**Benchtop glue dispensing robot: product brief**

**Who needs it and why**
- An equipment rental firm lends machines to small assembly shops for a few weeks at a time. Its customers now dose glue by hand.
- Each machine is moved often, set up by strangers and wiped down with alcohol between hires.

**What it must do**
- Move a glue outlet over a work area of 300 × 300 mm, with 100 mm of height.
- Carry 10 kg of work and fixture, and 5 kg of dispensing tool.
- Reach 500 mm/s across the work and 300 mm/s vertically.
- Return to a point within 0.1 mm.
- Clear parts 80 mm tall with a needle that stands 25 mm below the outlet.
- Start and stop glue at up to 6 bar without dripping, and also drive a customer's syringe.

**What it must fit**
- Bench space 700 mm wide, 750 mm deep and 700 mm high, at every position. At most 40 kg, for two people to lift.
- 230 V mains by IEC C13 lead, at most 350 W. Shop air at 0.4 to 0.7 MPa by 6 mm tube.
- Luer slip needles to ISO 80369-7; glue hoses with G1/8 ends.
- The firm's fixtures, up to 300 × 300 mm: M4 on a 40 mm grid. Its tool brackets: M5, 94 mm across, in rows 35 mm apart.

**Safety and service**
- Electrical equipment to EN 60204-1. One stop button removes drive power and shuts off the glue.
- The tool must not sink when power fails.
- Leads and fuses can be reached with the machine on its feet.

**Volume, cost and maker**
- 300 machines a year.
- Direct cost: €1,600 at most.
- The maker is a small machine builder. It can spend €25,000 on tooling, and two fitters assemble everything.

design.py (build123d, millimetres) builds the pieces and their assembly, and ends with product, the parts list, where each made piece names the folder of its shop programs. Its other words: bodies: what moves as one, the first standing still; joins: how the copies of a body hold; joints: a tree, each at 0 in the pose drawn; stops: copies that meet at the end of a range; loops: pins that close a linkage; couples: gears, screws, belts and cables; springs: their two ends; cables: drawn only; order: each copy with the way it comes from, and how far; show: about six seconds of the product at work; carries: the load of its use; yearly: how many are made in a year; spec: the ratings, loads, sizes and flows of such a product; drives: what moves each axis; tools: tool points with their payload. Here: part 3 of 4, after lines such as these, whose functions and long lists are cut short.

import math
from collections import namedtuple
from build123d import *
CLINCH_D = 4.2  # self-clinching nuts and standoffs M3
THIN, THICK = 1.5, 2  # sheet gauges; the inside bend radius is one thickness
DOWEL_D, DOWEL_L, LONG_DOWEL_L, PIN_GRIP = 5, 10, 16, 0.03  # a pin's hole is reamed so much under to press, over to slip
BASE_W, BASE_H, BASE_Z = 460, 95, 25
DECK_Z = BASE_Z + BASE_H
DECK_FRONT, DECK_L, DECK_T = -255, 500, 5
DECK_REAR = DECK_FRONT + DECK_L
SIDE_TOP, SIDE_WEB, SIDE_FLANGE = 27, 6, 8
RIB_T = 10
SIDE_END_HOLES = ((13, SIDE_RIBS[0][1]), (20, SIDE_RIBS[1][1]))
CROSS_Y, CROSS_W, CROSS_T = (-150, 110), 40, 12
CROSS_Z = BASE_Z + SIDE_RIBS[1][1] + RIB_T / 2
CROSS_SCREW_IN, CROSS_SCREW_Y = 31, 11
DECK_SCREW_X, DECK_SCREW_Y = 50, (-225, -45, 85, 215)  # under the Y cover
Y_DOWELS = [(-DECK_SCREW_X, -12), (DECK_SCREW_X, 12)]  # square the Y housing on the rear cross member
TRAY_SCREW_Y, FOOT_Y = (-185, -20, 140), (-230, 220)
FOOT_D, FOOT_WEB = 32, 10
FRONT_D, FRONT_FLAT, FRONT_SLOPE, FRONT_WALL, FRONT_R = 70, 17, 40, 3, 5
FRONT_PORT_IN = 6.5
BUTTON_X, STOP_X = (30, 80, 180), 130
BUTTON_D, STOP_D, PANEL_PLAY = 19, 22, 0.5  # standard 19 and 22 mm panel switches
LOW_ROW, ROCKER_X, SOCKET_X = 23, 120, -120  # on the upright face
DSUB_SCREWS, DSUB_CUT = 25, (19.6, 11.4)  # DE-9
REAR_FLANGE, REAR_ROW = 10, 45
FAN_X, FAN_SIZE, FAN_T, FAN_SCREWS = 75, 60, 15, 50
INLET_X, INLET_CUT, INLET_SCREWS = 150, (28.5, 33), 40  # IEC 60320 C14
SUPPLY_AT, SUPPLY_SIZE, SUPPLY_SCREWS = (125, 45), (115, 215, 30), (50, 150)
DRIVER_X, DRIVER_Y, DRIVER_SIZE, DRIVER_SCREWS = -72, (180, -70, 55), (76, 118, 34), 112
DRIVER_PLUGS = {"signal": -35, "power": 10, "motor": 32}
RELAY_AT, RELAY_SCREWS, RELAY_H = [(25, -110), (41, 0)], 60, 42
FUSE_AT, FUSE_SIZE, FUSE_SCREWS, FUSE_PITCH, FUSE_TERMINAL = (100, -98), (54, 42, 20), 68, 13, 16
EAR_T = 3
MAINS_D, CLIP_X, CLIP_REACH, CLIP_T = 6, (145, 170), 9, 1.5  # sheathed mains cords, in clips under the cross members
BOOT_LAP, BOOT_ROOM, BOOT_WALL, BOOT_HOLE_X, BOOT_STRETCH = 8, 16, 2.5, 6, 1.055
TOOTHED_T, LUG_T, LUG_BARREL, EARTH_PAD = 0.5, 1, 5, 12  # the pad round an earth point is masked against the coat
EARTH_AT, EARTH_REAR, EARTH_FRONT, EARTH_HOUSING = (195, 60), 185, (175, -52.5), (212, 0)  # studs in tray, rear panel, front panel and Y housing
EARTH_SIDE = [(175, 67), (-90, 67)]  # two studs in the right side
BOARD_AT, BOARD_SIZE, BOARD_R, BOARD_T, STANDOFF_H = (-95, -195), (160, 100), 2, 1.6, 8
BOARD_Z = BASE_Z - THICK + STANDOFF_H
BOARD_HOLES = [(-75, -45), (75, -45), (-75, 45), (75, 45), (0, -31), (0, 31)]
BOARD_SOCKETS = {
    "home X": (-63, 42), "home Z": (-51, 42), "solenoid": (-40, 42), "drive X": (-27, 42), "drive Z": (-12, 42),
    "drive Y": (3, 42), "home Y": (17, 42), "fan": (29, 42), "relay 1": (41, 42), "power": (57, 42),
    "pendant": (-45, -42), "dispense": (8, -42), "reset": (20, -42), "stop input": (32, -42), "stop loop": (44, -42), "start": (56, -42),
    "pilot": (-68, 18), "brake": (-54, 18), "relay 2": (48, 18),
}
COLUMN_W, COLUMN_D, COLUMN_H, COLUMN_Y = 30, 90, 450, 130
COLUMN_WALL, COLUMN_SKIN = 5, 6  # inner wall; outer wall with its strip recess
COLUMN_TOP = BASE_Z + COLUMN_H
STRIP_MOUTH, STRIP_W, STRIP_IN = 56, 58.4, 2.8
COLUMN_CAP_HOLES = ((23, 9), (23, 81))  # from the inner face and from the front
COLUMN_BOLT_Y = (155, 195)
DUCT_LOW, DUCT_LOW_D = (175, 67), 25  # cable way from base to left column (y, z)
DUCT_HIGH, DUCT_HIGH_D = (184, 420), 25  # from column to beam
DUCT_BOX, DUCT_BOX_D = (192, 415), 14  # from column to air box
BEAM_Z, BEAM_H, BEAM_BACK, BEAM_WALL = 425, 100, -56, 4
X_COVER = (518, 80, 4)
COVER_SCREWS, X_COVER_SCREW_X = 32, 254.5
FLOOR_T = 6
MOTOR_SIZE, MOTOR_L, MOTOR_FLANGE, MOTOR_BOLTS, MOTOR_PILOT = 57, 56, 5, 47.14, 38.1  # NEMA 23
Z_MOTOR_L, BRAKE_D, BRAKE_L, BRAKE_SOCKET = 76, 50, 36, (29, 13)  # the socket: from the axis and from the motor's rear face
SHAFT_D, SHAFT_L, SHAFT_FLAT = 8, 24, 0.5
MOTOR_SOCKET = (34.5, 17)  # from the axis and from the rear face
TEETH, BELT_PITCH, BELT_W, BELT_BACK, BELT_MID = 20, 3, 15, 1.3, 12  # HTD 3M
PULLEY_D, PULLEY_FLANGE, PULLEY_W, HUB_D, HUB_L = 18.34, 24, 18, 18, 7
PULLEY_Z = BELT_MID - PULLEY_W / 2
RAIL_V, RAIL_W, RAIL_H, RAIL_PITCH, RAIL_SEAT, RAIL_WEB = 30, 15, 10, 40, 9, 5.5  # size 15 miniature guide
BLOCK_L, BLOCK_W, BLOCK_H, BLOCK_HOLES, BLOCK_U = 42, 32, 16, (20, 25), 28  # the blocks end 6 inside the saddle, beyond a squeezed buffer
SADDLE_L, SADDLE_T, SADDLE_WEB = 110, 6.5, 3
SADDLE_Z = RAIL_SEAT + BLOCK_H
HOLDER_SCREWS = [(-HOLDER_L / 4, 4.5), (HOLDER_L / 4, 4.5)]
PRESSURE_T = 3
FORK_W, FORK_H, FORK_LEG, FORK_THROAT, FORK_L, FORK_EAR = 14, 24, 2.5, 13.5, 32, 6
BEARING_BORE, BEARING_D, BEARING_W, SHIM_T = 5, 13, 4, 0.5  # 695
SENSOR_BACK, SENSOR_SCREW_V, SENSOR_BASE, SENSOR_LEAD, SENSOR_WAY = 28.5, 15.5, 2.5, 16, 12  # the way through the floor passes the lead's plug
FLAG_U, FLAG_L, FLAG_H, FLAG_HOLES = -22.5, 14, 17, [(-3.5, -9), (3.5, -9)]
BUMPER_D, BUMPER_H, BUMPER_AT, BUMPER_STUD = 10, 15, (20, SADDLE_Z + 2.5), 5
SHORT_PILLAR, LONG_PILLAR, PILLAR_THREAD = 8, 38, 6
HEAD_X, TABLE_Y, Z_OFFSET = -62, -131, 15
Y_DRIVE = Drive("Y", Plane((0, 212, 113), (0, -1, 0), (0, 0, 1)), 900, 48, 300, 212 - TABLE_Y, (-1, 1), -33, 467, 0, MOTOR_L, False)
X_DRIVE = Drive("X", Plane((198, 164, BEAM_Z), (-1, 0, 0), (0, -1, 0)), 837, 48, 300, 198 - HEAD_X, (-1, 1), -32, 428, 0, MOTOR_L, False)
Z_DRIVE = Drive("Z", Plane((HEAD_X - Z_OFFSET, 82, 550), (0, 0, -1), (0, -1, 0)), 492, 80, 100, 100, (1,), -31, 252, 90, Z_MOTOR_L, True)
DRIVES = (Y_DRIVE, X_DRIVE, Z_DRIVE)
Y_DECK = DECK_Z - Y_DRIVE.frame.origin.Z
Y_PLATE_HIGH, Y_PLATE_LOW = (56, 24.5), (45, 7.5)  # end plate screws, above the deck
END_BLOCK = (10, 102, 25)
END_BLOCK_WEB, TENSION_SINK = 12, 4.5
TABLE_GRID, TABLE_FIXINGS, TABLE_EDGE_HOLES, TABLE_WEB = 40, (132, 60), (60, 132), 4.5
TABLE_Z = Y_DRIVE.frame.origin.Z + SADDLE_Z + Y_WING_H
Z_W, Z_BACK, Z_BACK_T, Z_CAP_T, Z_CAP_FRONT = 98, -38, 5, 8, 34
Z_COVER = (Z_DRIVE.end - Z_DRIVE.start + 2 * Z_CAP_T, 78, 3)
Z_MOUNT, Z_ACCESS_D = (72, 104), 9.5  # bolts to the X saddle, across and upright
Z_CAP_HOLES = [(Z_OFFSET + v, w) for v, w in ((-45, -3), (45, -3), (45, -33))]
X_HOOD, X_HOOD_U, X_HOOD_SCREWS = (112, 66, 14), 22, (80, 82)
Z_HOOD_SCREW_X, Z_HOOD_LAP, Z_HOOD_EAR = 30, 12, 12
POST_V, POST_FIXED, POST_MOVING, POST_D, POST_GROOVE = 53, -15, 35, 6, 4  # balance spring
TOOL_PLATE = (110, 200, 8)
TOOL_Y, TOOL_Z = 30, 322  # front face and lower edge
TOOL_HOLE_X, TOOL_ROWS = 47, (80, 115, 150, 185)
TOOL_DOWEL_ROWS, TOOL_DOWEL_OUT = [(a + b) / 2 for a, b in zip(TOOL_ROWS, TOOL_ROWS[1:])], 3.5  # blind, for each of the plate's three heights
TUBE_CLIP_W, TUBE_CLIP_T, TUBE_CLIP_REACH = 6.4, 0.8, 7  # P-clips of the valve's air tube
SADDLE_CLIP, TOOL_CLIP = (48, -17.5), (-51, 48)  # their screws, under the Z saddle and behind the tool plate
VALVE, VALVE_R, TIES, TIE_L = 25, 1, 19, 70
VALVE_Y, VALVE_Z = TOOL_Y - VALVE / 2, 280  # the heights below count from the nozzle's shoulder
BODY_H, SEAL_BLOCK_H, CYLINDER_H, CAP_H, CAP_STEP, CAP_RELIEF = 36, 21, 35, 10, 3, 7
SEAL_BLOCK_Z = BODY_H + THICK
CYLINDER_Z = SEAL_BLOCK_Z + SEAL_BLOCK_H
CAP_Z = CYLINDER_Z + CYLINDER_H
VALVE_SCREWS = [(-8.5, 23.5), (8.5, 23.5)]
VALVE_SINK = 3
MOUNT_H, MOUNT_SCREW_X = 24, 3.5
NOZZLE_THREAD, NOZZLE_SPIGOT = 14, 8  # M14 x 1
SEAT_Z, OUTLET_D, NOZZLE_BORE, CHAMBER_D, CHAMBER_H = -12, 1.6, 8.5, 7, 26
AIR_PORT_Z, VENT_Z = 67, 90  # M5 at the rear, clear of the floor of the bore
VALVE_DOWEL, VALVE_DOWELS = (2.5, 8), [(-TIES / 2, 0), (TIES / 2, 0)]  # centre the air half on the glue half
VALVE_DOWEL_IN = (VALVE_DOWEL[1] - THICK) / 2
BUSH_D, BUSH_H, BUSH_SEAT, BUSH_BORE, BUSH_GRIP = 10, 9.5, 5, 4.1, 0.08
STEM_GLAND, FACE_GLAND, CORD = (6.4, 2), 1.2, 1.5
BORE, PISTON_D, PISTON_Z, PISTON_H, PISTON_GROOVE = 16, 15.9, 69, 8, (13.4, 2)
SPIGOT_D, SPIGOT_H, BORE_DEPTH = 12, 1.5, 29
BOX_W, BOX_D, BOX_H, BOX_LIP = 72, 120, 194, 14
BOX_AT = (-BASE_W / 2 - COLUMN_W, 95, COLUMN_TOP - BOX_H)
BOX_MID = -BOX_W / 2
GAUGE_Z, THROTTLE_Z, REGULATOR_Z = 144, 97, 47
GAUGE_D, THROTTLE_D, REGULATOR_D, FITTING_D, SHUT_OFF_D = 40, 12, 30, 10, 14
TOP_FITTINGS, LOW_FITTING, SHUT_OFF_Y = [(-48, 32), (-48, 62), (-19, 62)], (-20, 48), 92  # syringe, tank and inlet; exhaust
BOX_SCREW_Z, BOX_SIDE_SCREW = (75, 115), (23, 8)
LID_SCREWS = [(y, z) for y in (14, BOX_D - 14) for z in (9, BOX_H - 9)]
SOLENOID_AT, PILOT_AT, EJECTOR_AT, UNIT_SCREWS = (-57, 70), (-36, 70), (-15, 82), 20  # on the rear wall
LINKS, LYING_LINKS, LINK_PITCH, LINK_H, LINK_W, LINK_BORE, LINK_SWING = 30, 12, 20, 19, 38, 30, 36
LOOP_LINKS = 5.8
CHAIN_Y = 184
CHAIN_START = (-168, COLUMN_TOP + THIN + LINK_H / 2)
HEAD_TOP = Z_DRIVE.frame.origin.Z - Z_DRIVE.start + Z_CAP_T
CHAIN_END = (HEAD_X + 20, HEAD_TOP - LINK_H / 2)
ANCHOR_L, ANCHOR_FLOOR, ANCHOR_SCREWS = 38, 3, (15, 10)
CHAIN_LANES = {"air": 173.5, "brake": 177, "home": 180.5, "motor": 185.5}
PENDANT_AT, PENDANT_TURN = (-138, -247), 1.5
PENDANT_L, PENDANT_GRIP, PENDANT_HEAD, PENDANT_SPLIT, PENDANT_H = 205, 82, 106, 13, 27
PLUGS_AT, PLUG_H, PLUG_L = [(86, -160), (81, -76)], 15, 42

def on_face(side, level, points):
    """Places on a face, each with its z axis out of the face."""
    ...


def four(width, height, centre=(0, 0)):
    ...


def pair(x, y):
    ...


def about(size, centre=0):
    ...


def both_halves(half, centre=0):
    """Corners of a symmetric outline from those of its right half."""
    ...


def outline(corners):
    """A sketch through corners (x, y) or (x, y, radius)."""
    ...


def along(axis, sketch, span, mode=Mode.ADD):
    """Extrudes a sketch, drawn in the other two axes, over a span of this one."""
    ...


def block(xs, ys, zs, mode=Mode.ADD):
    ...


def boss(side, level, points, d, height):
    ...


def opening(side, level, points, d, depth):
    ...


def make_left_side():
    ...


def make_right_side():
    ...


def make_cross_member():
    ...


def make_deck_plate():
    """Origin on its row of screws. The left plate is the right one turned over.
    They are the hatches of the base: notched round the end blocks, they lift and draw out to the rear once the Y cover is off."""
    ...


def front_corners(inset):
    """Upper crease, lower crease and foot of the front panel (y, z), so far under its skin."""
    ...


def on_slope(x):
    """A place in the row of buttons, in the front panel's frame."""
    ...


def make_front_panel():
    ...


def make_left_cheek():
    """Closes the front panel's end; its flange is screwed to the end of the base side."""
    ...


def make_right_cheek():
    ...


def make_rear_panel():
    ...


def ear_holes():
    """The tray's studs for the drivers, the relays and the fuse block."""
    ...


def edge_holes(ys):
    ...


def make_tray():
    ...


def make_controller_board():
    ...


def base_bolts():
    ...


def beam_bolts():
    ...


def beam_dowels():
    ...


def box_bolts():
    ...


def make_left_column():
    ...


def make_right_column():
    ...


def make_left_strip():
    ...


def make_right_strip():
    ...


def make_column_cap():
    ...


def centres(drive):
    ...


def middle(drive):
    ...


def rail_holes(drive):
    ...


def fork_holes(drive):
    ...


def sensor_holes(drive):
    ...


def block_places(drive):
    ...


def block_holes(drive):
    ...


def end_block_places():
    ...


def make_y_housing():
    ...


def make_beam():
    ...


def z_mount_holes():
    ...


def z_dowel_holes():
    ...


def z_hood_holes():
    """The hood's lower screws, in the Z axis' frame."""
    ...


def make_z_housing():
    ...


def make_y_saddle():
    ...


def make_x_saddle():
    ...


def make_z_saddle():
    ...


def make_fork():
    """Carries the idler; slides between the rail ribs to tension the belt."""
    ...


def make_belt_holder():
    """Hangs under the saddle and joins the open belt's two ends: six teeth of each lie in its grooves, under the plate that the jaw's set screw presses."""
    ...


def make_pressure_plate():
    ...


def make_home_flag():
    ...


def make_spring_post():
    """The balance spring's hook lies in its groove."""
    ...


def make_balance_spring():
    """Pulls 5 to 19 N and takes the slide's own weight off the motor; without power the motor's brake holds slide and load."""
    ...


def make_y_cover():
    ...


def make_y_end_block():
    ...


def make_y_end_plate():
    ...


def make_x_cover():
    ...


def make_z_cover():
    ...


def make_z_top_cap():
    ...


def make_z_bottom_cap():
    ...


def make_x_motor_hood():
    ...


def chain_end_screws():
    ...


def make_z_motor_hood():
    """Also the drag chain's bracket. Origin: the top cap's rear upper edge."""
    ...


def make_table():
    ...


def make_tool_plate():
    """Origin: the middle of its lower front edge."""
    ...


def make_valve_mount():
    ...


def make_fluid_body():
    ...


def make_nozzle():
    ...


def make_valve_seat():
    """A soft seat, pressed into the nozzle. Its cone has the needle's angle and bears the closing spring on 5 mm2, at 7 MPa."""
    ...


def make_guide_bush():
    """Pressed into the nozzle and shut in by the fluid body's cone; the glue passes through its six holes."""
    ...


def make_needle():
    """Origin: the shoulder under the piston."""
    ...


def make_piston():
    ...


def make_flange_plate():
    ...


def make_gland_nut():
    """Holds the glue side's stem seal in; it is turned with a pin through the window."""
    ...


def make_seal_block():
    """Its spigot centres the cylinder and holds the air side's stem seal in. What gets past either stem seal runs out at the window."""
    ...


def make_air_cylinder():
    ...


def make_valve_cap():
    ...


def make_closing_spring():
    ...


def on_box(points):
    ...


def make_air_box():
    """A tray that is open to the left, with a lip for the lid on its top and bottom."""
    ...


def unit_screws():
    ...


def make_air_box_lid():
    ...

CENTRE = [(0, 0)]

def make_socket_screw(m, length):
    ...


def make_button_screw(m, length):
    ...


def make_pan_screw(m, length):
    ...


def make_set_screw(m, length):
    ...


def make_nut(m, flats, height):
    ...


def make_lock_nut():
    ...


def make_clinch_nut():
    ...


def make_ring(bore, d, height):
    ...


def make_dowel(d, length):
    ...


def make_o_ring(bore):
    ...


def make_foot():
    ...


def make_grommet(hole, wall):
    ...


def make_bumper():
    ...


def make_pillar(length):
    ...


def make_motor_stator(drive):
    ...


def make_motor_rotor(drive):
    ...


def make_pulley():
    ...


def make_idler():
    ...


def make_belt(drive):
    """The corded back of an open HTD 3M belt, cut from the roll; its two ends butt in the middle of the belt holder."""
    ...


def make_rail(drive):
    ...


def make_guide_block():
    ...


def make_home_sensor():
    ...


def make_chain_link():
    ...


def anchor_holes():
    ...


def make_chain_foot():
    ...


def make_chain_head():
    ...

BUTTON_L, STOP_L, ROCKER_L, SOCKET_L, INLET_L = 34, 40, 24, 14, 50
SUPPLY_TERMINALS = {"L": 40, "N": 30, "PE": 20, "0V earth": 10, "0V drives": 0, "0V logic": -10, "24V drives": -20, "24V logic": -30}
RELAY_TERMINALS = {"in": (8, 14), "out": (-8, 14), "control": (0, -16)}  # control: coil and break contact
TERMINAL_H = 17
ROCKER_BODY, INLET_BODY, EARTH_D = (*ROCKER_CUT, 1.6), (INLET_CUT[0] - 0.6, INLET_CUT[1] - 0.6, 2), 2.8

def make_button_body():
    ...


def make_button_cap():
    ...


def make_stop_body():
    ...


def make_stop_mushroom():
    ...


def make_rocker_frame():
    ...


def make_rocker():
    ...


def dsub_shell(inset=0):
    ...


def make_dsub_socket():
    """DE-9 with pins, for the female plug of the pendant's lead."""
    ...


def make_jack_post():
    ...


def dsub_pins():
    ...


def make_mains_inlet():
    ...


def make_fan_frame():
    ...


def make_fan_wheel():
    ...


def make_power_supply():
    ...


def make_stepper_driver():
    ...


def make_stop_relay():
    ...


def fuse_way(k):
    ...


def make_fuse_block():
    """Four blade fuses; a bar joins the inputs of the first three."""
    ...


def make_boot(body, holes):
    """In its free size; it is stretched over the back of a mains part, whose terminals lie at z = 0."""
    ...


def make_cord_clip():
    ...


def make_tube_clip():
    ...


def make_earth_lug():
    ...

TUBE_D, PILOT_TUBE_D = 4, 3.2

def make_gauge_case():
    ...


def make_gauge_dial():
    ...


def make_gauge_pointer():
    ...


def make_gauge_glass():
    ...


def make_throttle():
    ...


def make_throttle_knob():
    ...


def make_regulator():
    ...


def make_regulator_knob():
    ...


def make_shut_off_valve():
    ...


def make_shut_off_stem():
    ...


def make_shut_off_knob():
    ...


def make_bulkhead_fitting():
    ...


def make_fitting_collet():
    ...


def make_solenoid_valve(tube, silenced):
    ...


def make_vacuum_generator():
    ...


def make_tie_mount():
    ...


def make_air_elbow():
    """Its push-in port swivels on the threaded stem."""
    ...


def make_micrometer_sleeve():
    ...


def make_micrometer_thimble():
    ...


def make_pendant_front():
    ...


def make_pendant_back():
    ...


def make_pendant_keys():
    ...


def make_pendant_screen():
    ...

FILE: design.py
def make_pendant_socket():
    with BuildPart() as socket:
        block(about(31), about(12.6), (-3, -2))
        along("Z", dsub_shell(-0.4), (-2, 3))
        along("Z", dsub_shell(-0.05), (-2, 3), Mode.SUBTRACT)
        boss("+Z", -2, dsub_pins(), 1, 4.5)
        boss("+Z", -2, pair(DSUB_SCREWS / 2, 0), 5.2, 4.5)
        opening("+Z", 2.5, pair(DSUB_SCREWS / 2, 0), 2.6, 4)
    return socket.part


def make_lead_plug():
    """Moulded DE-9 plug with two jack screws; x runs from its face toward the lead."""
    half = [(16.5, 0, 1), (16.5, 14, 2), (9, 17, 2), (8, 29, 2)]
    with BuildPart() as plug:
        along("Z", outline([(x, y, r) for y, x, r in both_halves(half)]), about(PLUG_H))
        chamfer(plug.edges().group_by(Axis.Z)[-1], 0.8)
        boss("+X", 29, CENTRE, 8, PLUG_L - 29)
        for k in range(4):
            boss("+X", 30.5 + 3 * k, CENTRE, 12 - 0.7 * k, 1.8)
        boss("+X", 13, pair(DSUB_SCREWS / 2, 0), 5.5, 16)
    return plug.part


def make_plug_shell():
    with BuildPart() as shell:
        along("X", dsub_shell(), (-6, 0))
        opening("-X", -6, dsub_pins(), 1.2, 5)
    return shell.part


# ================================================================ places
def chain_pins(turns):
    """x, z and heading at each pin of the drag chain."""
    (x, z), heading, pins = CHAIN_START, 0, []
    for turn in turns:
        heading += turn
        pins.append((x, z, heading))
        x, z = x + LINK_PITCH * math.cos(math.radians(heading)), z + LINK_PITCH * math.sin(math.radians(heading))
    return pins + [(x, z, 180)]


def chain_turns(shift):
    """The bend at each pin when the head has moved by shift: a lying run, an even loop and a straight return."""
    start, sweep = LINKS / 2, 175
    for _ in range(200):
        turned_by = [sweep * min(max((k - 0.5 - start) / LOOP_LINKS, 0), 1) for k in range(LINKS + 1)]
        turns = [b - a for a, b in zip(turned_by, turned_by[1:])]
        x, z, _ = chain_pins(turns)[-1]
        start += (CHAIN_END[0] + shift - x) / (4 * LINK_PITCH)
        sweep += (z - CHAIN_END[1]) / 8
    return turns


def within(frame, places):
    return [frame * place for place in places]


def in_axis(drive, u=0, v=0, w=0):
    return drive.frame.location * Pos(u, v, w)


def on_saddle(drive, u=0, v=0, w=0):
    return in_axis(drive, drive.now + u, v, SADDLE_Z + w)


def on_motor(drive, w=0):
    return in_axis(drive, 0, 0, w) * Rot(0, 0, drive.motor_turn)


def stop_seats(drive):
    """On the faces that close a housing, at the motor's end and at the idler's, looking inward."""
    return [in_axis(drive) * on_face(side, u, [BUMPER_AT])[0] for side, u in (("+X", drive.start), ("-X", drive.end))]


def on_idler(drive, w):
    return in_axis(drive, centres(drive), 0, w)


CHAIN_TURNS = chain_turns(0)
CHAIN_PINS = chain_pins(CHAIN_TURNS)
HALF = BASE_W / 2
TRAY_Z = BASE_Z - THICK
FRONT = Pos(0, DECK_FRONT, BASE_Z)
REAR = Pos(0, DECK_REAR, BASE_Z)
BOX = Pos(*BOX_AT)
TOOL = Pos(HEAD_X, TOOL_Y, TOOL_Z)
NOZZLE = Pos(HEAD_X, VALVE_Y, VALVE_Z)
BUTTONS = [FRONT * on_slope(x) for x in BUTTON_X]
STOP = FRONT * on_slope(STOP_X)
ROCKER, SOCKET = within(FRONT, on_face("-Y", -FRONT_D, [(ROCKER_X, LOW_ROW), (SOCKET_X, LOW_ROW)]))
INLET = REAR * on_face("+Y", THICK, [(INLET_X, REAR_ROW)])[0]
FAN = REAR * on_face("-Y", 0, [(FAN_X, REAR_ROW)])[0]
EARTH_POINTS = {  # inner face and wall
    "rear": (REAR * on_face("-Y", 0, [(EARTH_REAR, REAR_ROW)])[0], THICK),
    **{name: (place * Rot(0, 0, 90), SIDE_WEB) for name, place in zip(("frame rear", "frame front"), on_face("-X", HALF - SIDE_WEB, EARTH_SIDE))},
    "tray": (Pos(*EARTH_AT, BASE_Z), THICK),
    "front": (FRONT * Pos(*EARTH_FRONT, FRONT_WALL) * Rot(0, 0, 90), FRONT_WALL),
    "housing": (in_axis(Y_DRIVE) * on_face("-Z", -FLOOR_T, [EARTH_HOUSING])[0], FLOOR_T),
}
DECK_SCREWS = [Pos(x, y, DECK_Z) for row in DECK_SCREW_Y for x, y in pair(DECK_SCREW_X, row)]
CORD_CLIPS = on_face("-Z", CROSS_Z, [(CLIP_X[0], CROSS_Y[0]), *[(CLIP_X[1], y) for y in CROSS_Y]])
TUBE_CLIPS = [on_saddle(Z_DRIVE) * on_face("-Z", 0, [SADDLE_CLIP])[0] * Rot(0, 0, 90), TOOL * on_face("+Y", TOOL_PLATE[2], [TOOL_CLIP])[0]]
GAUGE, THROTTLE, REGULATOR = within(BOX, on_face("-Y", 0, [(BOX_MID, z) for z in (GAUGE_Z, THROTTLE_Z, REGULATOR_Z)]))
SHUT_OFF = BOX * Pos(BOX_MID, SHUT_OFF_Y, BOX_H)
FITTINGS = within(BOX, on_face("+Z", BOX_H, TOP_FITTINGS) + on_face("-Z", 0, [LOW_FITTING]))
Y_ENDS = [in_axis(Y_DRIVE, Y_DRIVE.start, 0, Y_DECK) * Rot(0, 0, 180), in_axis(Y_DRIVE, Y_DRIVE.end, 0, Y_DECK)]
Y_STOPS = [end * on_face("-X", -END_BLOCK[0], [(BUMPER_AT[0], BUMPER_AT[1] - Y_DECK)])[0] for end in Y_ENDS]
END_STOPS = list(zip(Y_STOPS + stop_seats(X_DRIVE) + stop_seats(Z_DRIVE), (0, LONG_PILLAR, SHORT_PILLAR, SHORT_PILLAR, LONG_PILLAR, 0)))
X_COVER_AT = in_axis(X_DRIVE, middle(X_DRIVE), 0, X_DRIVE.frame.origin.Y - COLUMN_Y)
Z_COVER_AT = in_axis(Z_DRIVE, (Z_DRIVE.start + Z_DRIVE.end) / 2, Z_OFFSET, Z_CAP_FRONT)
X_HOOD_AT = in_axis(X_DRIVE, X_HOOD_U, 0, BEAM_BACK) * Rot(180, 0, 0)
CHAIN_FOOT = Pos(CHAIN_START[0], CHAIN_Y, CHAIN_START[1])
COLUMN_ENDS = [Pos(hand * HALF, COLUMN_Y + COLUMN_D / 2, z) * Rot(0, 0, 90 - 90 * hand) * Rot(flip, 0, 0) for z, flip in ((BASE_Z, 180), (COLUMN_TOP, 0)) for hand in (-1, 1)]
PENDANT = Pos(*PENDANT_AT, DECK_Z) * Rot(0, 0, PENDANT_TURN)
PLUGS = [Pos(x, y, DECK_Z + PLUG_H / 2) for x, y in PLUGS_AT]
HANDS = (("-X", -1), ("+X", 1))
BEARING_LEVELS = (PULLEY_Z, PULLEY_Z + PULLEY_W - BEARING_W)
SET_SCREW_L, WASHER_T = 5, 0.8

if __name__ == "__main__":
    socket_m3x6, socket_m3x8, socket_m3x12 = (make_socket_screw(3, length) for length in (6, 8, 12))
    socket_m3x30, socket_m4x12, socket_m4x20 = make_socket_screw(3, 30), make_socket_screw(4, 12), make_socket_screw(4, 20)
    socket_m5x12, socket_m5x16, socket_m5x18, socket_m5x20 = (make_socket_screw(5, length) for length in (12, 16, 18, 20))
    socket_m6x16, tie_screw, set_screw = make_socket_screw(6, 16), make_socket_screw(3, TIE_L), make_set_screw(4, SET_SCREW_L)
    button_m3x6, button_m4x5, button_m4x8 = make_button_screw(3, 6), make_button_screw(4, 5), make_button_screw(4, 8)
    button_m4x10, button_m4x12 = make_button_screw(4, 10), make_button_screw(4, 12)
    pan_m3x8, pan_m3x10, button_m3x8, washer = make_pan_screw(3, 8), make_pan_screw(3, 10), make_button_screw(3, 8), make_ring(4.3, 9, WASHER_T)
    ear_stud, fan_stud, lock_nut, clinch_nut, jack_post = make_dowel(3, 10), make_dowel(3, 25), make_lock_nut(), make_clinch_nut(), make_jack_post()
    earth_stud, earth_lug, toothed_washer, earth_nut = make_dowel(4, 12), make_earth_lug(), make_ring(4.3, 8, TOOTHED_T), make_nut(4, 7, 3.2)
    short_pillar, long_pillar = make_pillar(SHORT_PILLAR), make_pillar(LONG_PILLAR)
    long_dowel, valve_dowel, cord_clip, tube_clip = make_dowel(DOWEL_D, LONG_DOWEL_L), make_dowel(*VALVE_DOWEL), make_cord_clip(), make_tube_clip()
    pan_m4x10, dowel, idler_pin, standoff = make_pan_screw(4, 10), make_dowel(DOWEL_D, DOWEL_L), make_dowel(BEARING_BORE, FORK_H), make_ring(3, CLINCH_D, STANDOFF_H)
    inner_ring, outer_ring, shim = make_ring(BEARING_BORE, 7.6, BEARING_W), make_ring(7.7, BEARING_D, BEARING_W), make_ring(BEARING_BORE + 0.1, 7, SHIM_T)
    cross_member, deck_plate, foot, column_cap = make_cross_member(), make_deck_plate(), make_foot(), make_column_cap()
    stator, rotor, pulley, long_rail, guide_block = make_motor_stator(X_DRIVE), make_motor_rotor(X_DRIVE), make_pulley(), make_rail(X_DRIVE), make_guide_block()
    fork, idler, holder, pressure_plate = make_fork(), make_idler(), make_belt_holder(), make_pressure_plate()
    sensor, flag, bumper, spring_post = make_home_sensor(), make_home_flag(), make_bumper(), make_spring_post()
    end_block, end_plate, driver, link = make_y_end_block(), make_y_end_plate(), make_stepper_driver(), make_chain_link()
    relay = make_stop_relay()
    button_body, button_cap, button_nut, stem_seal = make_button_body(), make_button_cap(), make_nut(BUTTON_D, 22, 3), make_o_ring(4)
    fitting, collet, fitting_nut = make_bulkhead_fitting(), make_fitting_collet(), make_nut(FITTING_D, 13, 3)
    lead_plug, plug_shell, spacer = make_lead_plug(), make_plug_shell(), make_ring(BEARING_BORE + 0.1, 7, PULLEY_W - 2 * BEARING_W)

    assembly = Compound(children=[
        Pos(-HALF, 0, BASE_Z) * make_left_side(),  # Left side-1
        Pos(HALF, 0, BASE_Z) * make_right_side(),  # Right side-1
        *[Pos(0, y, CROSS_Z) * cross_member for y in CROSS_Y],  # Cross member
        *[p * socket_m5x20 for y in CROSS_Y for p in on_face("-Z", CROSS_Z - RIB_T, four(BASE_W - 2 * CROSS_SCREW_IN, 2 * CROSS_SCREW_Y, (0, y)))],  # Frame screw
        *[p * socket_m5x18 for y in CROSS_Y for p in on_face("-Z", CROSS_Z, pair(DECK_SCREW_X, y))],  # Y housing screw
        *[Pos(x, y, CROSS_Z - RIB_T) * long_dowel for row in CROSS_Y for x, y in pair(HALF - CROSS_SCREW_IN, row)],  # Frame dowel
        *[Pos(x, CROSS_Y[1] + y, DECK_Z - DECK_T - LONG_DOWEL_L) * long_dowel for x, y in Y_DOWELS],  # Y housing dowel
        *[Pos(hand * DECK_SCREW_X, 0, DECK_Z - DECK_T / 2) * Rot(0, 90 - 90 * hand, 0) * deck_plate for _, hand in HANDS],  # Deck plate
        *[p * toothed_washer for p in DECK_SCREWS],  # Deck washer
        *[p * Pos(0, 0, TOOTHED_T) * button_m4x12 for p in DECK_SCREWS],  # Deck screw
        FRONT * Pos(-HALF, 0, 0) * make_left_cheek(),  # Left cheek-1
        FRONT * Pos(HALF, 0, 0) * make_right_cheek(),  # Right cheek-1
        *[FRONT * p * button_m4x10 for s, h in SIDE_END_HOLES for p in on_face("-Y", -THICK, pair(HALF - s, h))],  # Cheek screw
        FRONT * make_front_panel(),  # Front panel-1
        *[FRONT * p * button_m4x10 for side, hand in HANDS for p in on_face(side, hand * HALF, front_corners(FRONT_PORT_IN))],  # Front screw
        *[p * button_body for p in BUTTONS],  # Button body
        *[p * button_cap for p in BUTTONS],  # Button cap
        *[p * Pos(0, 0, -FRONT_WALL - 3) * button_nut for p in BUTTONS],  # Button nut
        STOP * make_stop_body(),  # Stop body-1
        STOP * make_stop_mushroom(),  # Stop mushroom-1
        STOP * Pos(0, 0, -FRONT_WALL - 5) * make_nut(STOP_D, 27, 5),  # Stop nut-1
        ROCKER * make_rocker_frame(),  # Rocker frame-1
        ROCKER * make_rocker(),  # Rocker-1
        ROCKER * Pos(0, 0, -ROCKER_L) * make_boot(ROCKER_BODY, (MAINS_D, MAINS_D)),  # Rocker boot-1
        SOCKET * make_dsub_socket(),  # Dsub socket-1
        *[SOCKET * Pos(x, 0, 1) * jack_post for x in about(DSUB_SCREWS)],  # Jack post
        REAR * make_rear_panel(),  # Rear panel-1
        *[REAR * p * button_m4x10 for s, h in SIDE_END_HOLES for p in on_face("+Y", THICK, pair(HALF - s, h))],  # Rear screw
        INLET * make_mains_inlet(),  # Mains inlet-1
        INLET * Pos(0, 0, -INLET_L) * make_boot(INLET_BODY, (MAINS_D, EARTH_D)),  # Inlet boot-1
        *[p * cord_clip for p in CORD_CLIPS],  # Cord clip
        *[p * Pos(0, 0, 2 * CLIP_T) * button_m4x10 for p in CORD_CLIPS],  # Clip screw
        *[INLET * Pos(x, 0, 3) * pan_m3x10 for x in about(INLET_SCREWS)],  # Inlet screw
        *[INLET * p * lock_nut for p in on_face("-Z", -THICK, pair(INLET_SCREWS / 2, 0))],  # Inlet nut

        FAN * make_fan_frame(),  # Fan frame-1
        FAN * make_fan_wheel(),  # Fan wheel-1
        *[FAN * Pos(x, y, -THICK) * fan_stud for x, y in four(FAN_SCREWS, FAN_SCREWS)],  # Fan stud
        *[FAN * Pos(x, y, FAN_T) * lock_nut for x, y in four(FAN_SCREWS, FAN_SCREWS)],  # Fan nut
        Pos(0, 0, TRAY_Z) * make_tray(),  # Tray-1
        *[p * button_m4x10 for p in on_face("-Z", TRAY_Z, edge_holes(TRAY_SCREW_Y))],  # Tray screw
        *[Pos(x, y, 0) * foot for x, y in edge_holes(FOOT_Y)],  # Foot
        *[p * socket_m5x20 for p in on_face("-Z", TRAY_Z - FOOT_WEB, edge_holes(FOOT_Y))],  # Foot screw
        Pos(*SUPPLY_AT, BASE_Z) * make_power_supply(),  # Power supply-1
        *[p * button_m4x5 for p in on_face("-Z", TRAY_Z, four(*SUPPLY_SCREWS, SUPPLY_AT))],  # Supply screw
        *[Pos(DRIVER_X, y, BASE_Z) * driver for y in DRIVER_Y],  # Stepper driver
        *[Pos(*at, BASE_Z) * relay for at in RELAY_AT],  # Stop relay
        Pos(*FUSE_AT, BASE_Z) * make_fuse_block(),  # Fuse block-1
        *[Pos(x, y, TRAY_Z) * ear_stud for x, y in ear_holes()],  # Ear stud
        *[Pos(x, y, BASE_Z + EAR_T) * lock_nut for x, y in ear_holes()],  # Ear nut
        *[p * Pos(0, 0, -wall) * earth_stud for p, wall in EARTH_POINTS.values()],  # Earth stud
        *[p * toothed_washer for p, _ in EARTH_POINTS.values()],  # Toothed washer
        *[p * Pos(0, 0, TOOTHED_T) * earth_lug for p, _ in EARTH_POINTS.values()],  # Earth lug
        *[p * Pos(0, 0, TOOTHED_T + LUG_T) * earth_nut for p, _ in EARTH_POINTS.values()],  # Earth nut
        *[Pos(*BOARD_AT, TRAY_Z) * Pos(x, y) * standoff for x, y in BOARD_HOLES],  # Standoff
        Pos(*BOARD_AT, BOARD_Z) * make_controller_board(),  # Controller board-1
        *[Pos(*BOARD_AT, BOARD_Z + BOARD_T) * Pos(x, y) * button_m3x6 for x, y in BOARD_HOLES],  # Board screw

        Pos(-HALF, COLUMN_Y, BASE_Z) * make_left_column(),  # Left column-1
        Pos(HALF, COLUMN_Y, BASE_Z) * make_right_column(),  # Right column-1
        *[p * dowel for side, hand in HANDS for p in on_face(side, hand * (HALF - SIDE_WEB), [(y, DUCT_LOW[1]) for y in COLUMN_BOLT_Y])],  # Column dowel
        *[p * dowel for side, hand in HANDS for p in on_face(side, hand * (HALF - DOWEL_L / 2), beam_dowels())],  # Beam dowel
        *[p * socket_m6x16 for side, hand in HANDS for p in on_face(side, hand * (HALF + COLUMN_WALL), base_bolts() + beam_bolts())],  # Column bolt
        on_face("+X", SIDE_WEB - HALF, [DUCT_LOW])[0] * make_grommet(DUCT_LOW_D, SIDE_WEB + COLUMN_WALL),  # Base grommet-1
        on_face("+X", -HALF, [DUCT_HIGH])[0] * make_grommet(DUCT_HIGH_D, COLUMN_WALL),  # Beam grommet-1
        Pos(-HALF - COLUMN_W + STRIP_IN - THIN / 2, COLUMN_Y, BASE_Z) * make_left_strip(),  # Left strip-1
        Pos(HALF + COLUMN_W - STRIP_IN + THIN / 2, COLUMN_Y, BASE_Z) * make_right_strip(),  # Right strip-1
        *[p * column_cap for p in COLUMN_ENDS],  # Column cap
        *[p * Pos(x, y - COLUMN_D / 2, THIN) * button_m4x10 for p in COLUMN_ENDS for x, y in COLUMN_CAP_HOLES],  # Column cap screw

        in_axis(Y_DRIVE) * make_y_housing(),  # Y housing-1
        in_axis(X_DRIVE) * make_beam(),  # Beam-1
        in_axis(Z_DRIVE) * make_z_housing(),  # Z housing-1
        *[on_motor(d, -FLOOR_T) * stator for d in (Y_DRIVE, X_DRIVE)],  # Motor stator
        *[on_motor(d, -FLOOR_T) * rotor for d in (Y_DRIVE, X_DRIVE)],  # Motor rotor
        on_motor(Z_DRIVE, -FLOOR_T) * make_motor_stator(Z_DRIVE),  # Z motor stator-1
        on_motor(Z_DRIVE, -FLOOR_T) * make_motor_rotor(Z_DRIVE),  # Z motor rotor-1
        *[in_axis(d) * p * socket_m4x12 for d in DRIVES for p in on_face("-Z", -FLOOR_T - MOTOR_FLANGE, four(MOTOR_BOLTS, MOTOR_BOLTS))],  # Motor screw
        *[on_motor(d, PULLEY_Z) * pulley for d in DRIVES],  # Pulley
        *[on_motor(d, PULLEY_Z - HUB_L / 2) * on_face(side, SHAFT_D / 2 - flat + SET_SCREW_L, CENTRE)[0] * set_screw for d in DRIVES for side, flat in (("+X", SHAFT_FLAT), ("+Y", 0))],  # Pulley set screw
        in_axis(Y_DRIVE, w=BELT_MID) * make_belt(Y_DRIVE),  # Y belt-1
        in_axis(X_DRIVE, w=BELT_MID) * make_belt(X_DRIVE),  # X belt-1
        in_axis(Z_DRIVE, w=BELT_MID) * make_belt(Z_DRIVE),  # Z belt-1
        *[on_idler(d, 0) * fork for d in DRIVES],  # Fork
        *[on_idler(d, PULLEY_Z) * idler for d in DRIVES],  # Idler
        *[on_idler(d, w) * inner_ring for d in DRIVES for w in BEARING_LEVELS],  # Bearing inner ring
        *[on_idler(d, w) * outer_ring for d in DRIVES for w in BEARING_LEVELS],  # Bearing outer ring
        *[on_idler(d, w) * shim for d in DRIVES for w in (FORK_LEG, PULLEY_Z + PULLEY_W)],  # Shim
        *[on_idler(d, PULLEY_Z + BEARING_W) * spacer for d in DRIVES],  # Spacer
        *[on_idler(d, 0) * idler_pin for d in DRIVES],  # Idler pin
        *[in_axis(d, u, v, FORK_EAR) * washer for d in DRIVES for u, v in fork_holes(d)],  # Fork washer
        *[in_axis(d, u, v, FORK_EAR + WASHER_T) * socket_m4x12 for d in DRIVES for u, v in fork_holes(d)],  # Fork screw
        in_axis(Y_DRIVE, Y_DRIVE.end - TENSION_SINK, 0, BELT_MID) * Rot(0, 90, 0) * socket_m4x20,  # Y tension screw-1
        in_axis(X_DRIVE, X_DRIVE.end + COLUMN_WALL, 0, BELT_MID) * Rot(0, 90, 0) * make_socket_screw(4, 25),  # X tension screw-1
        in_axis(Z_DRIVE, Z_DRIVE.end + Z_CAP_T - TENSION_SINK, 0, BELT_MID) * Rot(0, 90, 0) * socket_m4x20,  # Z tension screw-1
        *[in_axis(d, middle(d), side * RAIL_V, RAIL_SEAT) * long_rail for d in (Y_DRIVE, X_DRIVE) for side in d.rails],  # Long rail
        in_axis(Z_DRIVE, middle(Z_DRIVE), RAIL_V, RAIL_SEAT) * make_rail(Z_DRIVE),  # Short rail-1
        *[in_axis(d, u, v, RAIL_SEAT + RAIL_WEB) * socket_m3x12 for d in DRIVES for u, v in rail_holes(d)],  # Rail screw
        *[on_saddle(d, u, v, -BLOCK_H) * guide_block for d in DRIVES for u, v in block_places(d)],  # Guide block
        *[p * long_pillar for p, length in END_STOPS if length == LONG_PILLAR],  # Long pillar
        *[p * short_pillar for p, length in END_STOPS if length == SHORT_PILLAR],  # Short pillar
        *[p * Pos(0, 0, length) * bumper for p, length in END_STOPS],  # Bumper
        *[in_axis(d, d.home - SENSOR_BACK) * sensor for d in DRIVES],  # Home sensor
        *[in_axis(d, u, v, SENSOR_BASE) * socket_m3x8 for d in DRIVES for u, v in sensor_holes(d)],  # Sensor screw
        on_saddle(Y_DRIVE) * make_y_saddle(),  # Y saddle-1
        on_saddle(X_DRIVE) * make_x_saddle(),  # X saddle-1
        on_saddle(Z_DRIVE) * make_z_saddle(),  # Z saddle-1
        *[on_saddle(d, u, v, SADDLE_WEB) * socket_m3x6 for d in DRIVES for u, v in block_holes(d)],  # Block screw
        *[on_saddle(d) * holder for d in DRIVES],  # Belt holder
        *[on_saddle(d, u, v, SADDLE_WEB) * socket_m3x8 for d in DRIVES for u, v in HOLDER_SCREWS],  # Holder screw
        *[in_axis(d, d.now, PULLEY_D / 2 + BELT_BACK, BELT_MID) * pressure_plate for d in DRIVES],  # Pressure plate
        *[in_axis(d, d.now, PULLEY_D / 2 + BELT_BACK + PRESSURE_T + SET_SCREW_L, BELT_MID) * Rot(-90, 0, 0) * set_screw for d in DRIVES],  # Belt set screw
        *[on_saddle(d, FLAG_U) * flag for d in DRIVES],  # Home flag
        *[on_saddle(d, FLAG_U) * p * button_m3x6 for d in DRIVES for p in on_face("-Z", -THIN, FLAG_HOLES)],  # Flag screw

        *[p * Pos(-END_BLOCK[0] / 2, 0, 0) * end_block for p in Y_ENDS],  # Y end block
        *[in_axis(Y_DRIVE, u, v, Y_DECK + END_BLOCK_WEB) * socket_m4x20 for u in end_block_places() for v in (-RAIL_V, RAIL_V)],  # End block screw
        in_axis(Y_DRIVE, Y_DRIVE.start + DECK_L / 2, 0, Y_DECK) * make_y_cover(),  # Y cover-1
        *[p * end_plate for p in Y_ENDS],  # Y end plate
        *[end * p * pan_m4x10 for end in Y_ENDS for p in on_face("+X", THICK, pair(*Y_PLATE_LOW))],  # End plate screw
        *[end * p * pan_m3x8 for end in Y_ENDS for p in on_face("+X", THICK, pair(*Y_PLATE_HIGH))],  # Y cover screw
        Pos(0, TABLE_Y, TABLE_Z) * make_table(),  # Table-1
        *[Pos(x, TABLE_Y, TABLE_Z - DOWEL_L / 2) * dowel for x in about(TABLE_FIXINGS[0])],  # Table dowel
        *[Pos(x, TABLE_Y + y, TABLE_Z + TABLE_WEB) * socket_m5x12 for x, y in four(*TABLE_FIXINGS)],  # Table screw
        X_COVER_AT * make_x_cover(),  # X cover-1
        *[X_COVER_AT * Pos(u, v, X_COVER[2]) * pan_m3x10 for u, v in four(2 * X_COVER_SCREW_X, COVER_SCREWS)],  # X cover screw
        X_HOOD_AT * make_x_motor_hood(),  # X motor hood-1
        *[X_HOOD_AT * Pos(u, v, THIN) * button_m3x6 for u, v in four(*X_HOOD_SCREWS)],  # X hood screw

        *[in_axis(Z_DRIVE, u, v, Z_BACK + Z_BACK_T) * socket_m5x16 for u, v in z_mount_holes()],  # Head bolt
        *[in_axis(Z_DRIVE, u, v, Z_BACK - DOWEL_L / 2) * dowel for u, v in z_dowel_holes()],  # Head dowel
        in_axis(Z_DRIVE, *z_mount_holes()[2]) * make_grommet(Z_ACCESS_D, FLOOR_T),  # Head grommet-1
        in_axis(Z_DRIVE, Z_DRIVE.start) * make_z_top_cap(),  # Z top cap-1
        in_axis(Z_DRIVE, Z_DRIVE.end) * make_z_bottom_cap(),  # Z bottom cap-1
        *[in_axis(Z_DRIVE, u) * p * socket_m3x12 for (side, way), u in zip(HANDS, (Z_DRIVE.start, Z_DRIVE.end)) for p in on_face(side, way * (Z_CAP_T - TENSION_SINK), Z_CAP_HOLES)],  # Z cap screw
        Z_COVER_AT * make_z_cover(),  # Z cover-1
        *[Z_COVER_AT * Pos(u, v, Z_COVER[2]) * pan_m3x10 for u, v in four(Z_COVER[0] - Z_CAP_T, COVER_SCREWS)],  # Z cover screw
        Pos(HEAD_X, Z_DRIVE.frame.origin.Y - Z_BACK, HEAD_TOP) * make_z_motor_hood(),  # Z motor hood-1
        *[Pos(x, Z_DRIVE.frame.origin.Y - Z_BACK - Z_HOOD_LAP / 2, HEAD_TOP + THIN) * button_m3x6 for x in about(2 * Z_HOOD_SCREW_X, HEAD_X)],  # Z hood screw
        *[in_axis(Z_DRIVE) * p * button_m3x6 for p in on_face("-Z", Z_BACK - THIN, z_hood_holes())],  # Z hood screw
        in_axis(Z_DRIVE, POST_FIXED, POST_V) * spring_post,  # Spring post-1
        on_saddle(Z_DRIVE, POST_MOVING, POST_V) * Rot(180, 0, 0) * spring_post,  # Spring post-2
        in_axis(Z_DRIVE, POST_FIXED + POST_D / 2, POST_V, SADDLE_Z / 2) * Rot(0, 90, 0) * make_balance_spring(),  # Balance spring-1
        CHAIN_FOOT * make_chain_foot(),  # Chain foot-1
        *[Pos(x, CHAIN_Y, z) * Rot(0, -heading, 0) * link for x, z, heading in CHAIN_PINS[:-1]],  # Chain link
        Pos(CHAIN_END[0], CHAIN_Y, CHAIN_END[1]) * Rot(180, 0, 0) * make_chain_head(),  # Chain head-1
        *[CHAIN_FOOT * Pos(x, y, ANCHOR_FLOOR - LINK_H / 2) * button_m3x8 for x, y in anchor_holes()],  # Chain foot screw
        *[Pos(x, y, HEAD_TOP + THIN) * button_m3x6 for x, y in chain_end_screws()],  # Chain head screw

        TOOL * make_tool_plate(),  # Tool plate-1
        *[TOOL * p * dowel for p in on_face("+Y", TOOL_PLATE[2] - TOOL_DOWEL_OUT, pair(TOOL_HOLE_X, TOOL_DOWEL_ROWS[0]))],  # Tool plate dowel
        *[TOOL * p * socket_m5x12 for row in TOOL_ROWS[:2] for p in on_face("-Y", TOOL_PLATE[2] - SADDLE_WEB, pair(TOOL_HOLE_X, row))],  # Tool plate screw
        *[p * tube_clip for p in TUBE_CLIPS],  # Tube clip
        *[p * Pos(0, 0, 2 * TUBE_CLIP_T) * button_m3x6 for p in TUBE_CLIPS],  # Tube clip screw
        TOOL * make_valve_mount(),  # Valve mount-1
        *[TOOL * p * socket_m3x30 for p in on_face("-Z", -MOUNT_H, pair(MOUNT_SCREW_X, TOOL_PLATE[2] / 2))],  # Mount screw
        *[NOZZLE * p * socket_m3x30 for p in on_face("-Y", VALVE_SINK - VALVE / 2, VALVE_SCREWS)],  # Valve screw
        NOZZLE * make_fluid_body(),  # Fluid body-1
        NOZZLE * make_nozzle(),  # Nozzle-1
        NOZZLE * Pos(0, 0, SEAT_Z) * make_valve_seat(),  # Valve seat-1
        NOZZLE * Pos(0, 0, FACE_GLAND / 2) * make_o_ring(15),  # Nozzle seal-1
        NOZZLE * Pos(0, 0, NOZZLE_SPIGOT - BUSH_SEAT) * make_guide_bush(),  # Guide bush-1
        NOZZLE * Pos(0, 0, BODY_H) * make_flange_plate(),  # Flange plate-1
        *[NOZZLE * Pos(x, y, BODY_H - VALVE_DOWEL_IN) * valve_dowel for x, y in VALVE_DOWELS],  # Valve dowel
        NOZZLE * Pos(0, 0, BODY_H) * make_gland_nut(),  # Gland nut-1
        *[NOZZLE * Pos(0, 0, z) * stem_seal for z in (BODY_H - CORD / 2, CYLINDER_Z + SPIGOT_H + CORD / 2)],  # Stem seal
        NOZZLE * Pos(0, 0, SEAL_BLOCK_Z) * make_seal_block(),  # Seal block-1
        NOZZLE * Pos(0, 0, CYLINDER_Z) * make_air_cylinder(),  # Air cylinder-1
        NOZZLE * on_face("+Y", VALVE / 2, [(0, AIR_PORT_Z)])[0] * make_air_elbow(),  # Air elbow-1
        NOZZLE * Pos(0, 0, PISTON_Z) * make_needle(),  # Needle-1
        NOZZLE * Pos(0, 0, PISTON_Z) * make_piston(),  # Piston-1
        NOZZLE * Pos(0, 0, PISTON_Z + PISTON_H / 2) * make_o_ring(13),  # Piston seal-1
        NOZZLE * Pos(0, 0, PISTON_Z + PISTON_H) * make_nut(3, 5.5, 2.4),  # Piston nut-1
        NOZZLE * Pos(0, 0, PISTON_Z + PISTON_H) * make_closing_spring(),  # Closing spring-1
        NOZZLE * Pos(0, 0, CAP_Z) * make_valve_cap(),  # Valve cap-1
        *[NOZZLE * Pos(x, y, CAP_Z + CAP_H - CAP_STEP) * tie_screw for x, y in four(TIES, TIES)],  # Tie screw
        NOZZLE * Pos(0, 0, CAP_Z + CAP_H) * make_micrometer_sleeve(),  # Micrometer sleeve-1
        NOZZLE * Pos(0, 0, CAP_Z + CAP_H) * make_micrometer_thimble(),  # Micrometer thimble-1

        BOX * make_air_box(),  # Air box-1
        *[BOX * p * button_m4x8 for p in on_face("-X", -THIN, on_box(box_bolts()))],  # Air box screw
        BOX * on_face("-X", -THIN, on_box([DUCT_BOX]))[0] * make_grommet(DUCT_BOX_D, THIN + COLUMN_SKIN),  # Box grommet-1
        *[BOX * p * clinch_nut for p in on_face("+X", 2 * THIN - BOX_W, LID_SCREWS)],  # Lid nut
        BOX * Pos(-BOX_W, 0, 0) * make_air_box_lid(),  # Air box lid-1
        *[BOX * p * button_m3x6 for p in on_face("-X", -BOX_W, LID_SCREWS)],  # Lid screw
        GAUGE * make_gauge_case(),  # Gauge case-1
        GAUGE * make_gauge_dial(),  # Gauge dial-1
        GAUGE * Rot(0, 0, 225) * make_gauge_pointer(),  # Gauge pointer-1
        GAUGE * make_gauge_glass(),  # Gauge glass-1
        GAUGE * Pos(0, 0, -THIN - 6) * make_ring(GAUGE_D, 47, 6),  # Gauge ring-1
        THROTTLE * make_throttle(),  # Throttle-1
        THROTTLE * make_nut(THROTTLE_D, 16, 3),  # Throttle nut-1
        THROTTLE * make_throttle_knob(),  # Throttle knob-1
        REGULATOR * make_regulator(),  # Regulator-1
        REGULATOR * make_ring(REGULATOR_D, 38, 6),  # Regulator ring-1
        REGULATOR * make_regulator_knob(),  # Regulator knob-1
        SHUT_OFF * make_shut_off_valve(),  # Shut off valve-1
        SHUT_OFF * make_ring(SHUT_OFF_D, 16.5, 13),  # Shut off ring-1
        SHUT_OFF * make_shut_off_stem(),  # Shut off stem-1
        SHUT_OFF * make_shut_off_knob(),  # Shut off knob-1
        *[p * fitting for p in FITTINGS[:2]],  # Outlet fitting
        *[p * collet for p in FITTINGS[:2]],  # Outlet collet
        *[p * fitting for p in FITTINGS[2:]],  # Bulkhead fitting
        *[p * collet for p in FITTINGS[2:]],  # Fitting collet
        *[p * Pos(0, 0, -THIN - 3) * fitting_nut for p in FITTINGS],  # Fitting nut
        BOX * Pos(SOLENOID_AT[0], BOX_D - THIN, SOLENOID_AT[1]) * make_solenoid_valve(TUBE_D, False),  # Solenoid valve-1
        BOX * Pos(PILOT_AT[0], BOX_D - THIN, PILOT_AT[1]) * make_solenoid_valve(PILOT_TUBE_D, True),  # Pilot solenoid valve-1
        BOX * Pos(EJECTOR_AT[0], BOX_D - THIN, EJECTOR_AT[1]) * make_vacuum_generator(),  # Vacuum generator-1
        *[BOX * p * button_m3x6 for p in on_face("+Y", BOX_D, unit_screws())],  # Unit screw
        BOX * on_face("-X", -THIN, [BOX_SIDE_SCREW])[0] * make_tie_mount(),  # Tie mount-1
        BOX * on_face("+X", 0, [BOX_SIDE_SCREW])[0] * button_m3x6,  # Tie mount screw-1

        PENDANT * make_pendant_back(),  # Pendant back-1
        PENDANT * make_pendant_front(),  # Pendant front-1
        PENDANT * make_pendant_keys(),  # Pendant keys-1
        PENDANT * make_pendant_screen(),  # Pendant screen-1
        PENDANT * on_face("-Y", 0, [(0, PENDANT_SPLIT + 1)])[0] * make_pendant_socket(),  # Pendant socket-1
        *[p * lead_plug for p in PLUGS],  # Lead plug
        *[p * plug_shell for p in PLUGS],  # Plug shell
    ])


def point(place, x=0, y=0, z=0):
    return [round(c, 3) for c in (place * Pos(x, y, z)).position]


def way(place, x=0, y=0, z=1):
    return [round(b - a, 3) for a, b in zip(place.position, (place * Pos(x, y, z)).position)]


def run(body, d, corners):
    """Points and directions along straight runs, joined by bends of a little over three diameters' radius."""
    corners = [Vector(*c) for c in corners]
    ways = [(b - a).normalized() for a, b in zip(corners, corners[1:])]
    marks, radius = [(corners[0], ways[0])], 3.3 * d
    for corner, before, after in zip(corners[1:], ways, ways[1:]):
        half = math.radians(before.get_angle(after)) / 2
        marks.append((corner - before * radius * math.tan(half), before))
        if half > math.pi / 8:
            marks.append((corner + (after - before).normalized() * radius * (1 / math.cos(half) - 1), (before + after).normalized()))
        marks.append((corner + after * radius * math.tan(half), after))
    marks.append((corners[-1], ways[-1]))
    return [[body, [round(c, 2) for c in p], [round(c, 3) for c in w]] for p, w in marks]


def lead(d, corners, finish="grey rubber", onward=()):
    return {"d": d, "finish": finish, "through": run("frame", d, corners) + list(onward)}


def raised(p, z):
    return p[0], p[1], z


def at_board(name, z, pin=0):
    """Down from the height z onto a socket of the controller board, or onto a pin so far from its middle."""
    x, y = (a + b for a, b in zip(BOARD_AT, BOARD_SOCKETS[name]))
    return [(x + pin, y, z), (x + pin, y, BOARD_Z + BOARD_T)]


def at_driver(k, plug, x):
    """Out of a driver's plug, as far as x."""
    y, z = DRIVER_Y[k] + DRIVER_PLUGS[plug], BASE_Z + TERMINAL_H
    return [(DRIVER_X - DRIVER_SIZE[0] / 2 - 10, y, z), (x, y, z)]


def at_supply(name, z):
    x, y = SUPPLY_AT[0] + SUPPLY_TERMINALS[name], SUPPLY_AT[1] - SUPPLY_SIZE[1] / 2 + 8
    return [(x, y, z), (x, y, BASE_Z + TERMINAL_H)]


def at_relay(k, name, z):
    x, y = (a + b for a, b in zip(RELAY_AT[k], RELAY_TERMINALS[name]))
    return [(x, y, z), (x, y, BASE_Z + RELAY_H)]


def at_fuse(k, end, z):
    """end: 1 for the input of a way, -1 for its output."""
    x, y = FUSE_AT[0] + fuse_way(k), FUSE_AT[1] + end * FUSE_TERMINAL
    return [(x, y, z), (x, y, BASE_Z + FUSE_SIZE[2])]


def driver_lead(k, plug, x, rest, d, finish, shift=0):
    start = [(px, py + shift, pz) for px, py, pz in at_driver(k, plug, x)]
    _, y, z = rest[0]
    return lead(d, [*start, raised(start[1], z), *[(x, y, z)] * (abs(y - start[1][1]) > 7 * d), *rest], finish)


def through_chain(y):
    marks = []
    for k, (x, z, heading) in list(enumerate(CHAIN_PINS[:-1]))[LYING_LINKS - 1:]:
        place = Pos(x, y, z) * Rot(0, -heading, 0)
        marks.append([link_body(k), point(place, LINK_PITCH / 2), way(place, 1, 0, 0)])
    return marks


def link_body(k):
    return "frame" if k < LYING_LINKS else f"link {k + 1}"


def motor_socket(drive, out=0):
    return point(on_motor(drive, -FLOOR_T), MOTOR_SOCKET[0] + out, 0, MOTOR_SOCKET[1] - drive.motor_l)


def round_brake(lane, z):
    """Out of the drag chain, over the brake and down its left side to the height z."""
    x, y = Z_DRIVE.frame.origin.X - BRAKE_SOCKET[0], CHAIN_LANES[lane]
    return [(HEAD_X + 8, y, CHAIN_END[1]), (x, y, CHAIN_END[1]), (x, y, z)]


def into_chain(lane, x, z):
    """From the height z in the beam up through its slot."""
    y = CHAIN_LANES[lane]
    return [(x, y, z), (x, y, CHAIN_START[1]), (CHAIN_START[0], y, CHAIN_START[1])]


def sensor_lead(drive, out=0):
    return point(in_axis(drive, drive.home - SENSOR_BACK + SENSOR_LEAD, 0, -out))


def mains_leads():
    """Two sheathed cords with L and N: from the inlet's boot to the rocker's, and from there to the supply's covered terminals."""
    (near, far), z = (x + CLIP_REACH for x in CLIP_X), CROSS_Z - CLIP_T - MAINS_D / 2
    inlet = [point(INLET, -BOOT_HOLE_X, 0, -INLET_L - out) for out in (0, 26)]
    switched, feed = ([point(ROCKER, x, 0, -ROCKER_L - out) for out in (0, 50)] for x in about(2 * BOOT_HOLE_X))
    supply = [[(a + b) / 2 for a, b in zip(*poles)] for poles in zip(at_supply("L", z), at_supply("N", z))]
    return [lead(MAINS_D, [*inlet, (far, CROSS_Y[1] + 16, z), (far, CROSS_Y[0] - 20, z), *feed[::-1]], "black rubber"),
            lead(MAINS_D, [*switched, *[(near, y, z) for y in about(CROSS_W, CROSS_Y[0])], *supply], "black rubber")]

def earth_leads():
    """From the inlet to the rear panel and the frame; from the frame one lead each to tray, front panel and Y housing; from the tray to the supply's case and its 0 V."""
    def barrel(name, end, run_out=14):
        return [point(EARTH_POINTS[name][0], 0, end * y, TOOTHED_T + LUG_BARREL / 2) for y in (15, 15 + run_out)]

    inlet, side_z = point(INLET, BOOT_HOLE_X, 0, -INLET_L), EARTH_SIDE[0][1]
    to_rear, to_front, to_housing = barrel("rear", -1)[::-1], barrel("front", 1)[::-1], barrel("housing", -1, 120)[::-1]
    routes = [[inlet, (inlet[0], 168, inlet[2]), (EARTH_REAR + 6, 168, to_rear[0][2]), *to_rear],
              [*barrel("rear", 1), (EARTH_REAR, 215, barrel("rear", 1)[1][2]), (EARTH_REAR, 215, side_z), *barrel("frame rear", -1, 25)[::-1]],
              [*barrel("frame rear", 1), *barrel("tray", 1)[::-1]],
              [*barrel("frame front", 1), (185, -190, to_front[0][2] + 10), (150, -270, to_front[0][2]), *to_front],
              [*barrel("frame front", -1), (175, -10, 78), *to_housing],
              [*barrel("tray", -1), (EARTH_AT[0], -20, 62), *at_supply("PE", 62)],
              [*at_supply("PE", 72)[::-1], (153, -30, 72), (127, -30, 72), *at_supply("0V earth", 72)]]
    return [lead(EARTH_D, corners, "green rubber") for corners in routes]
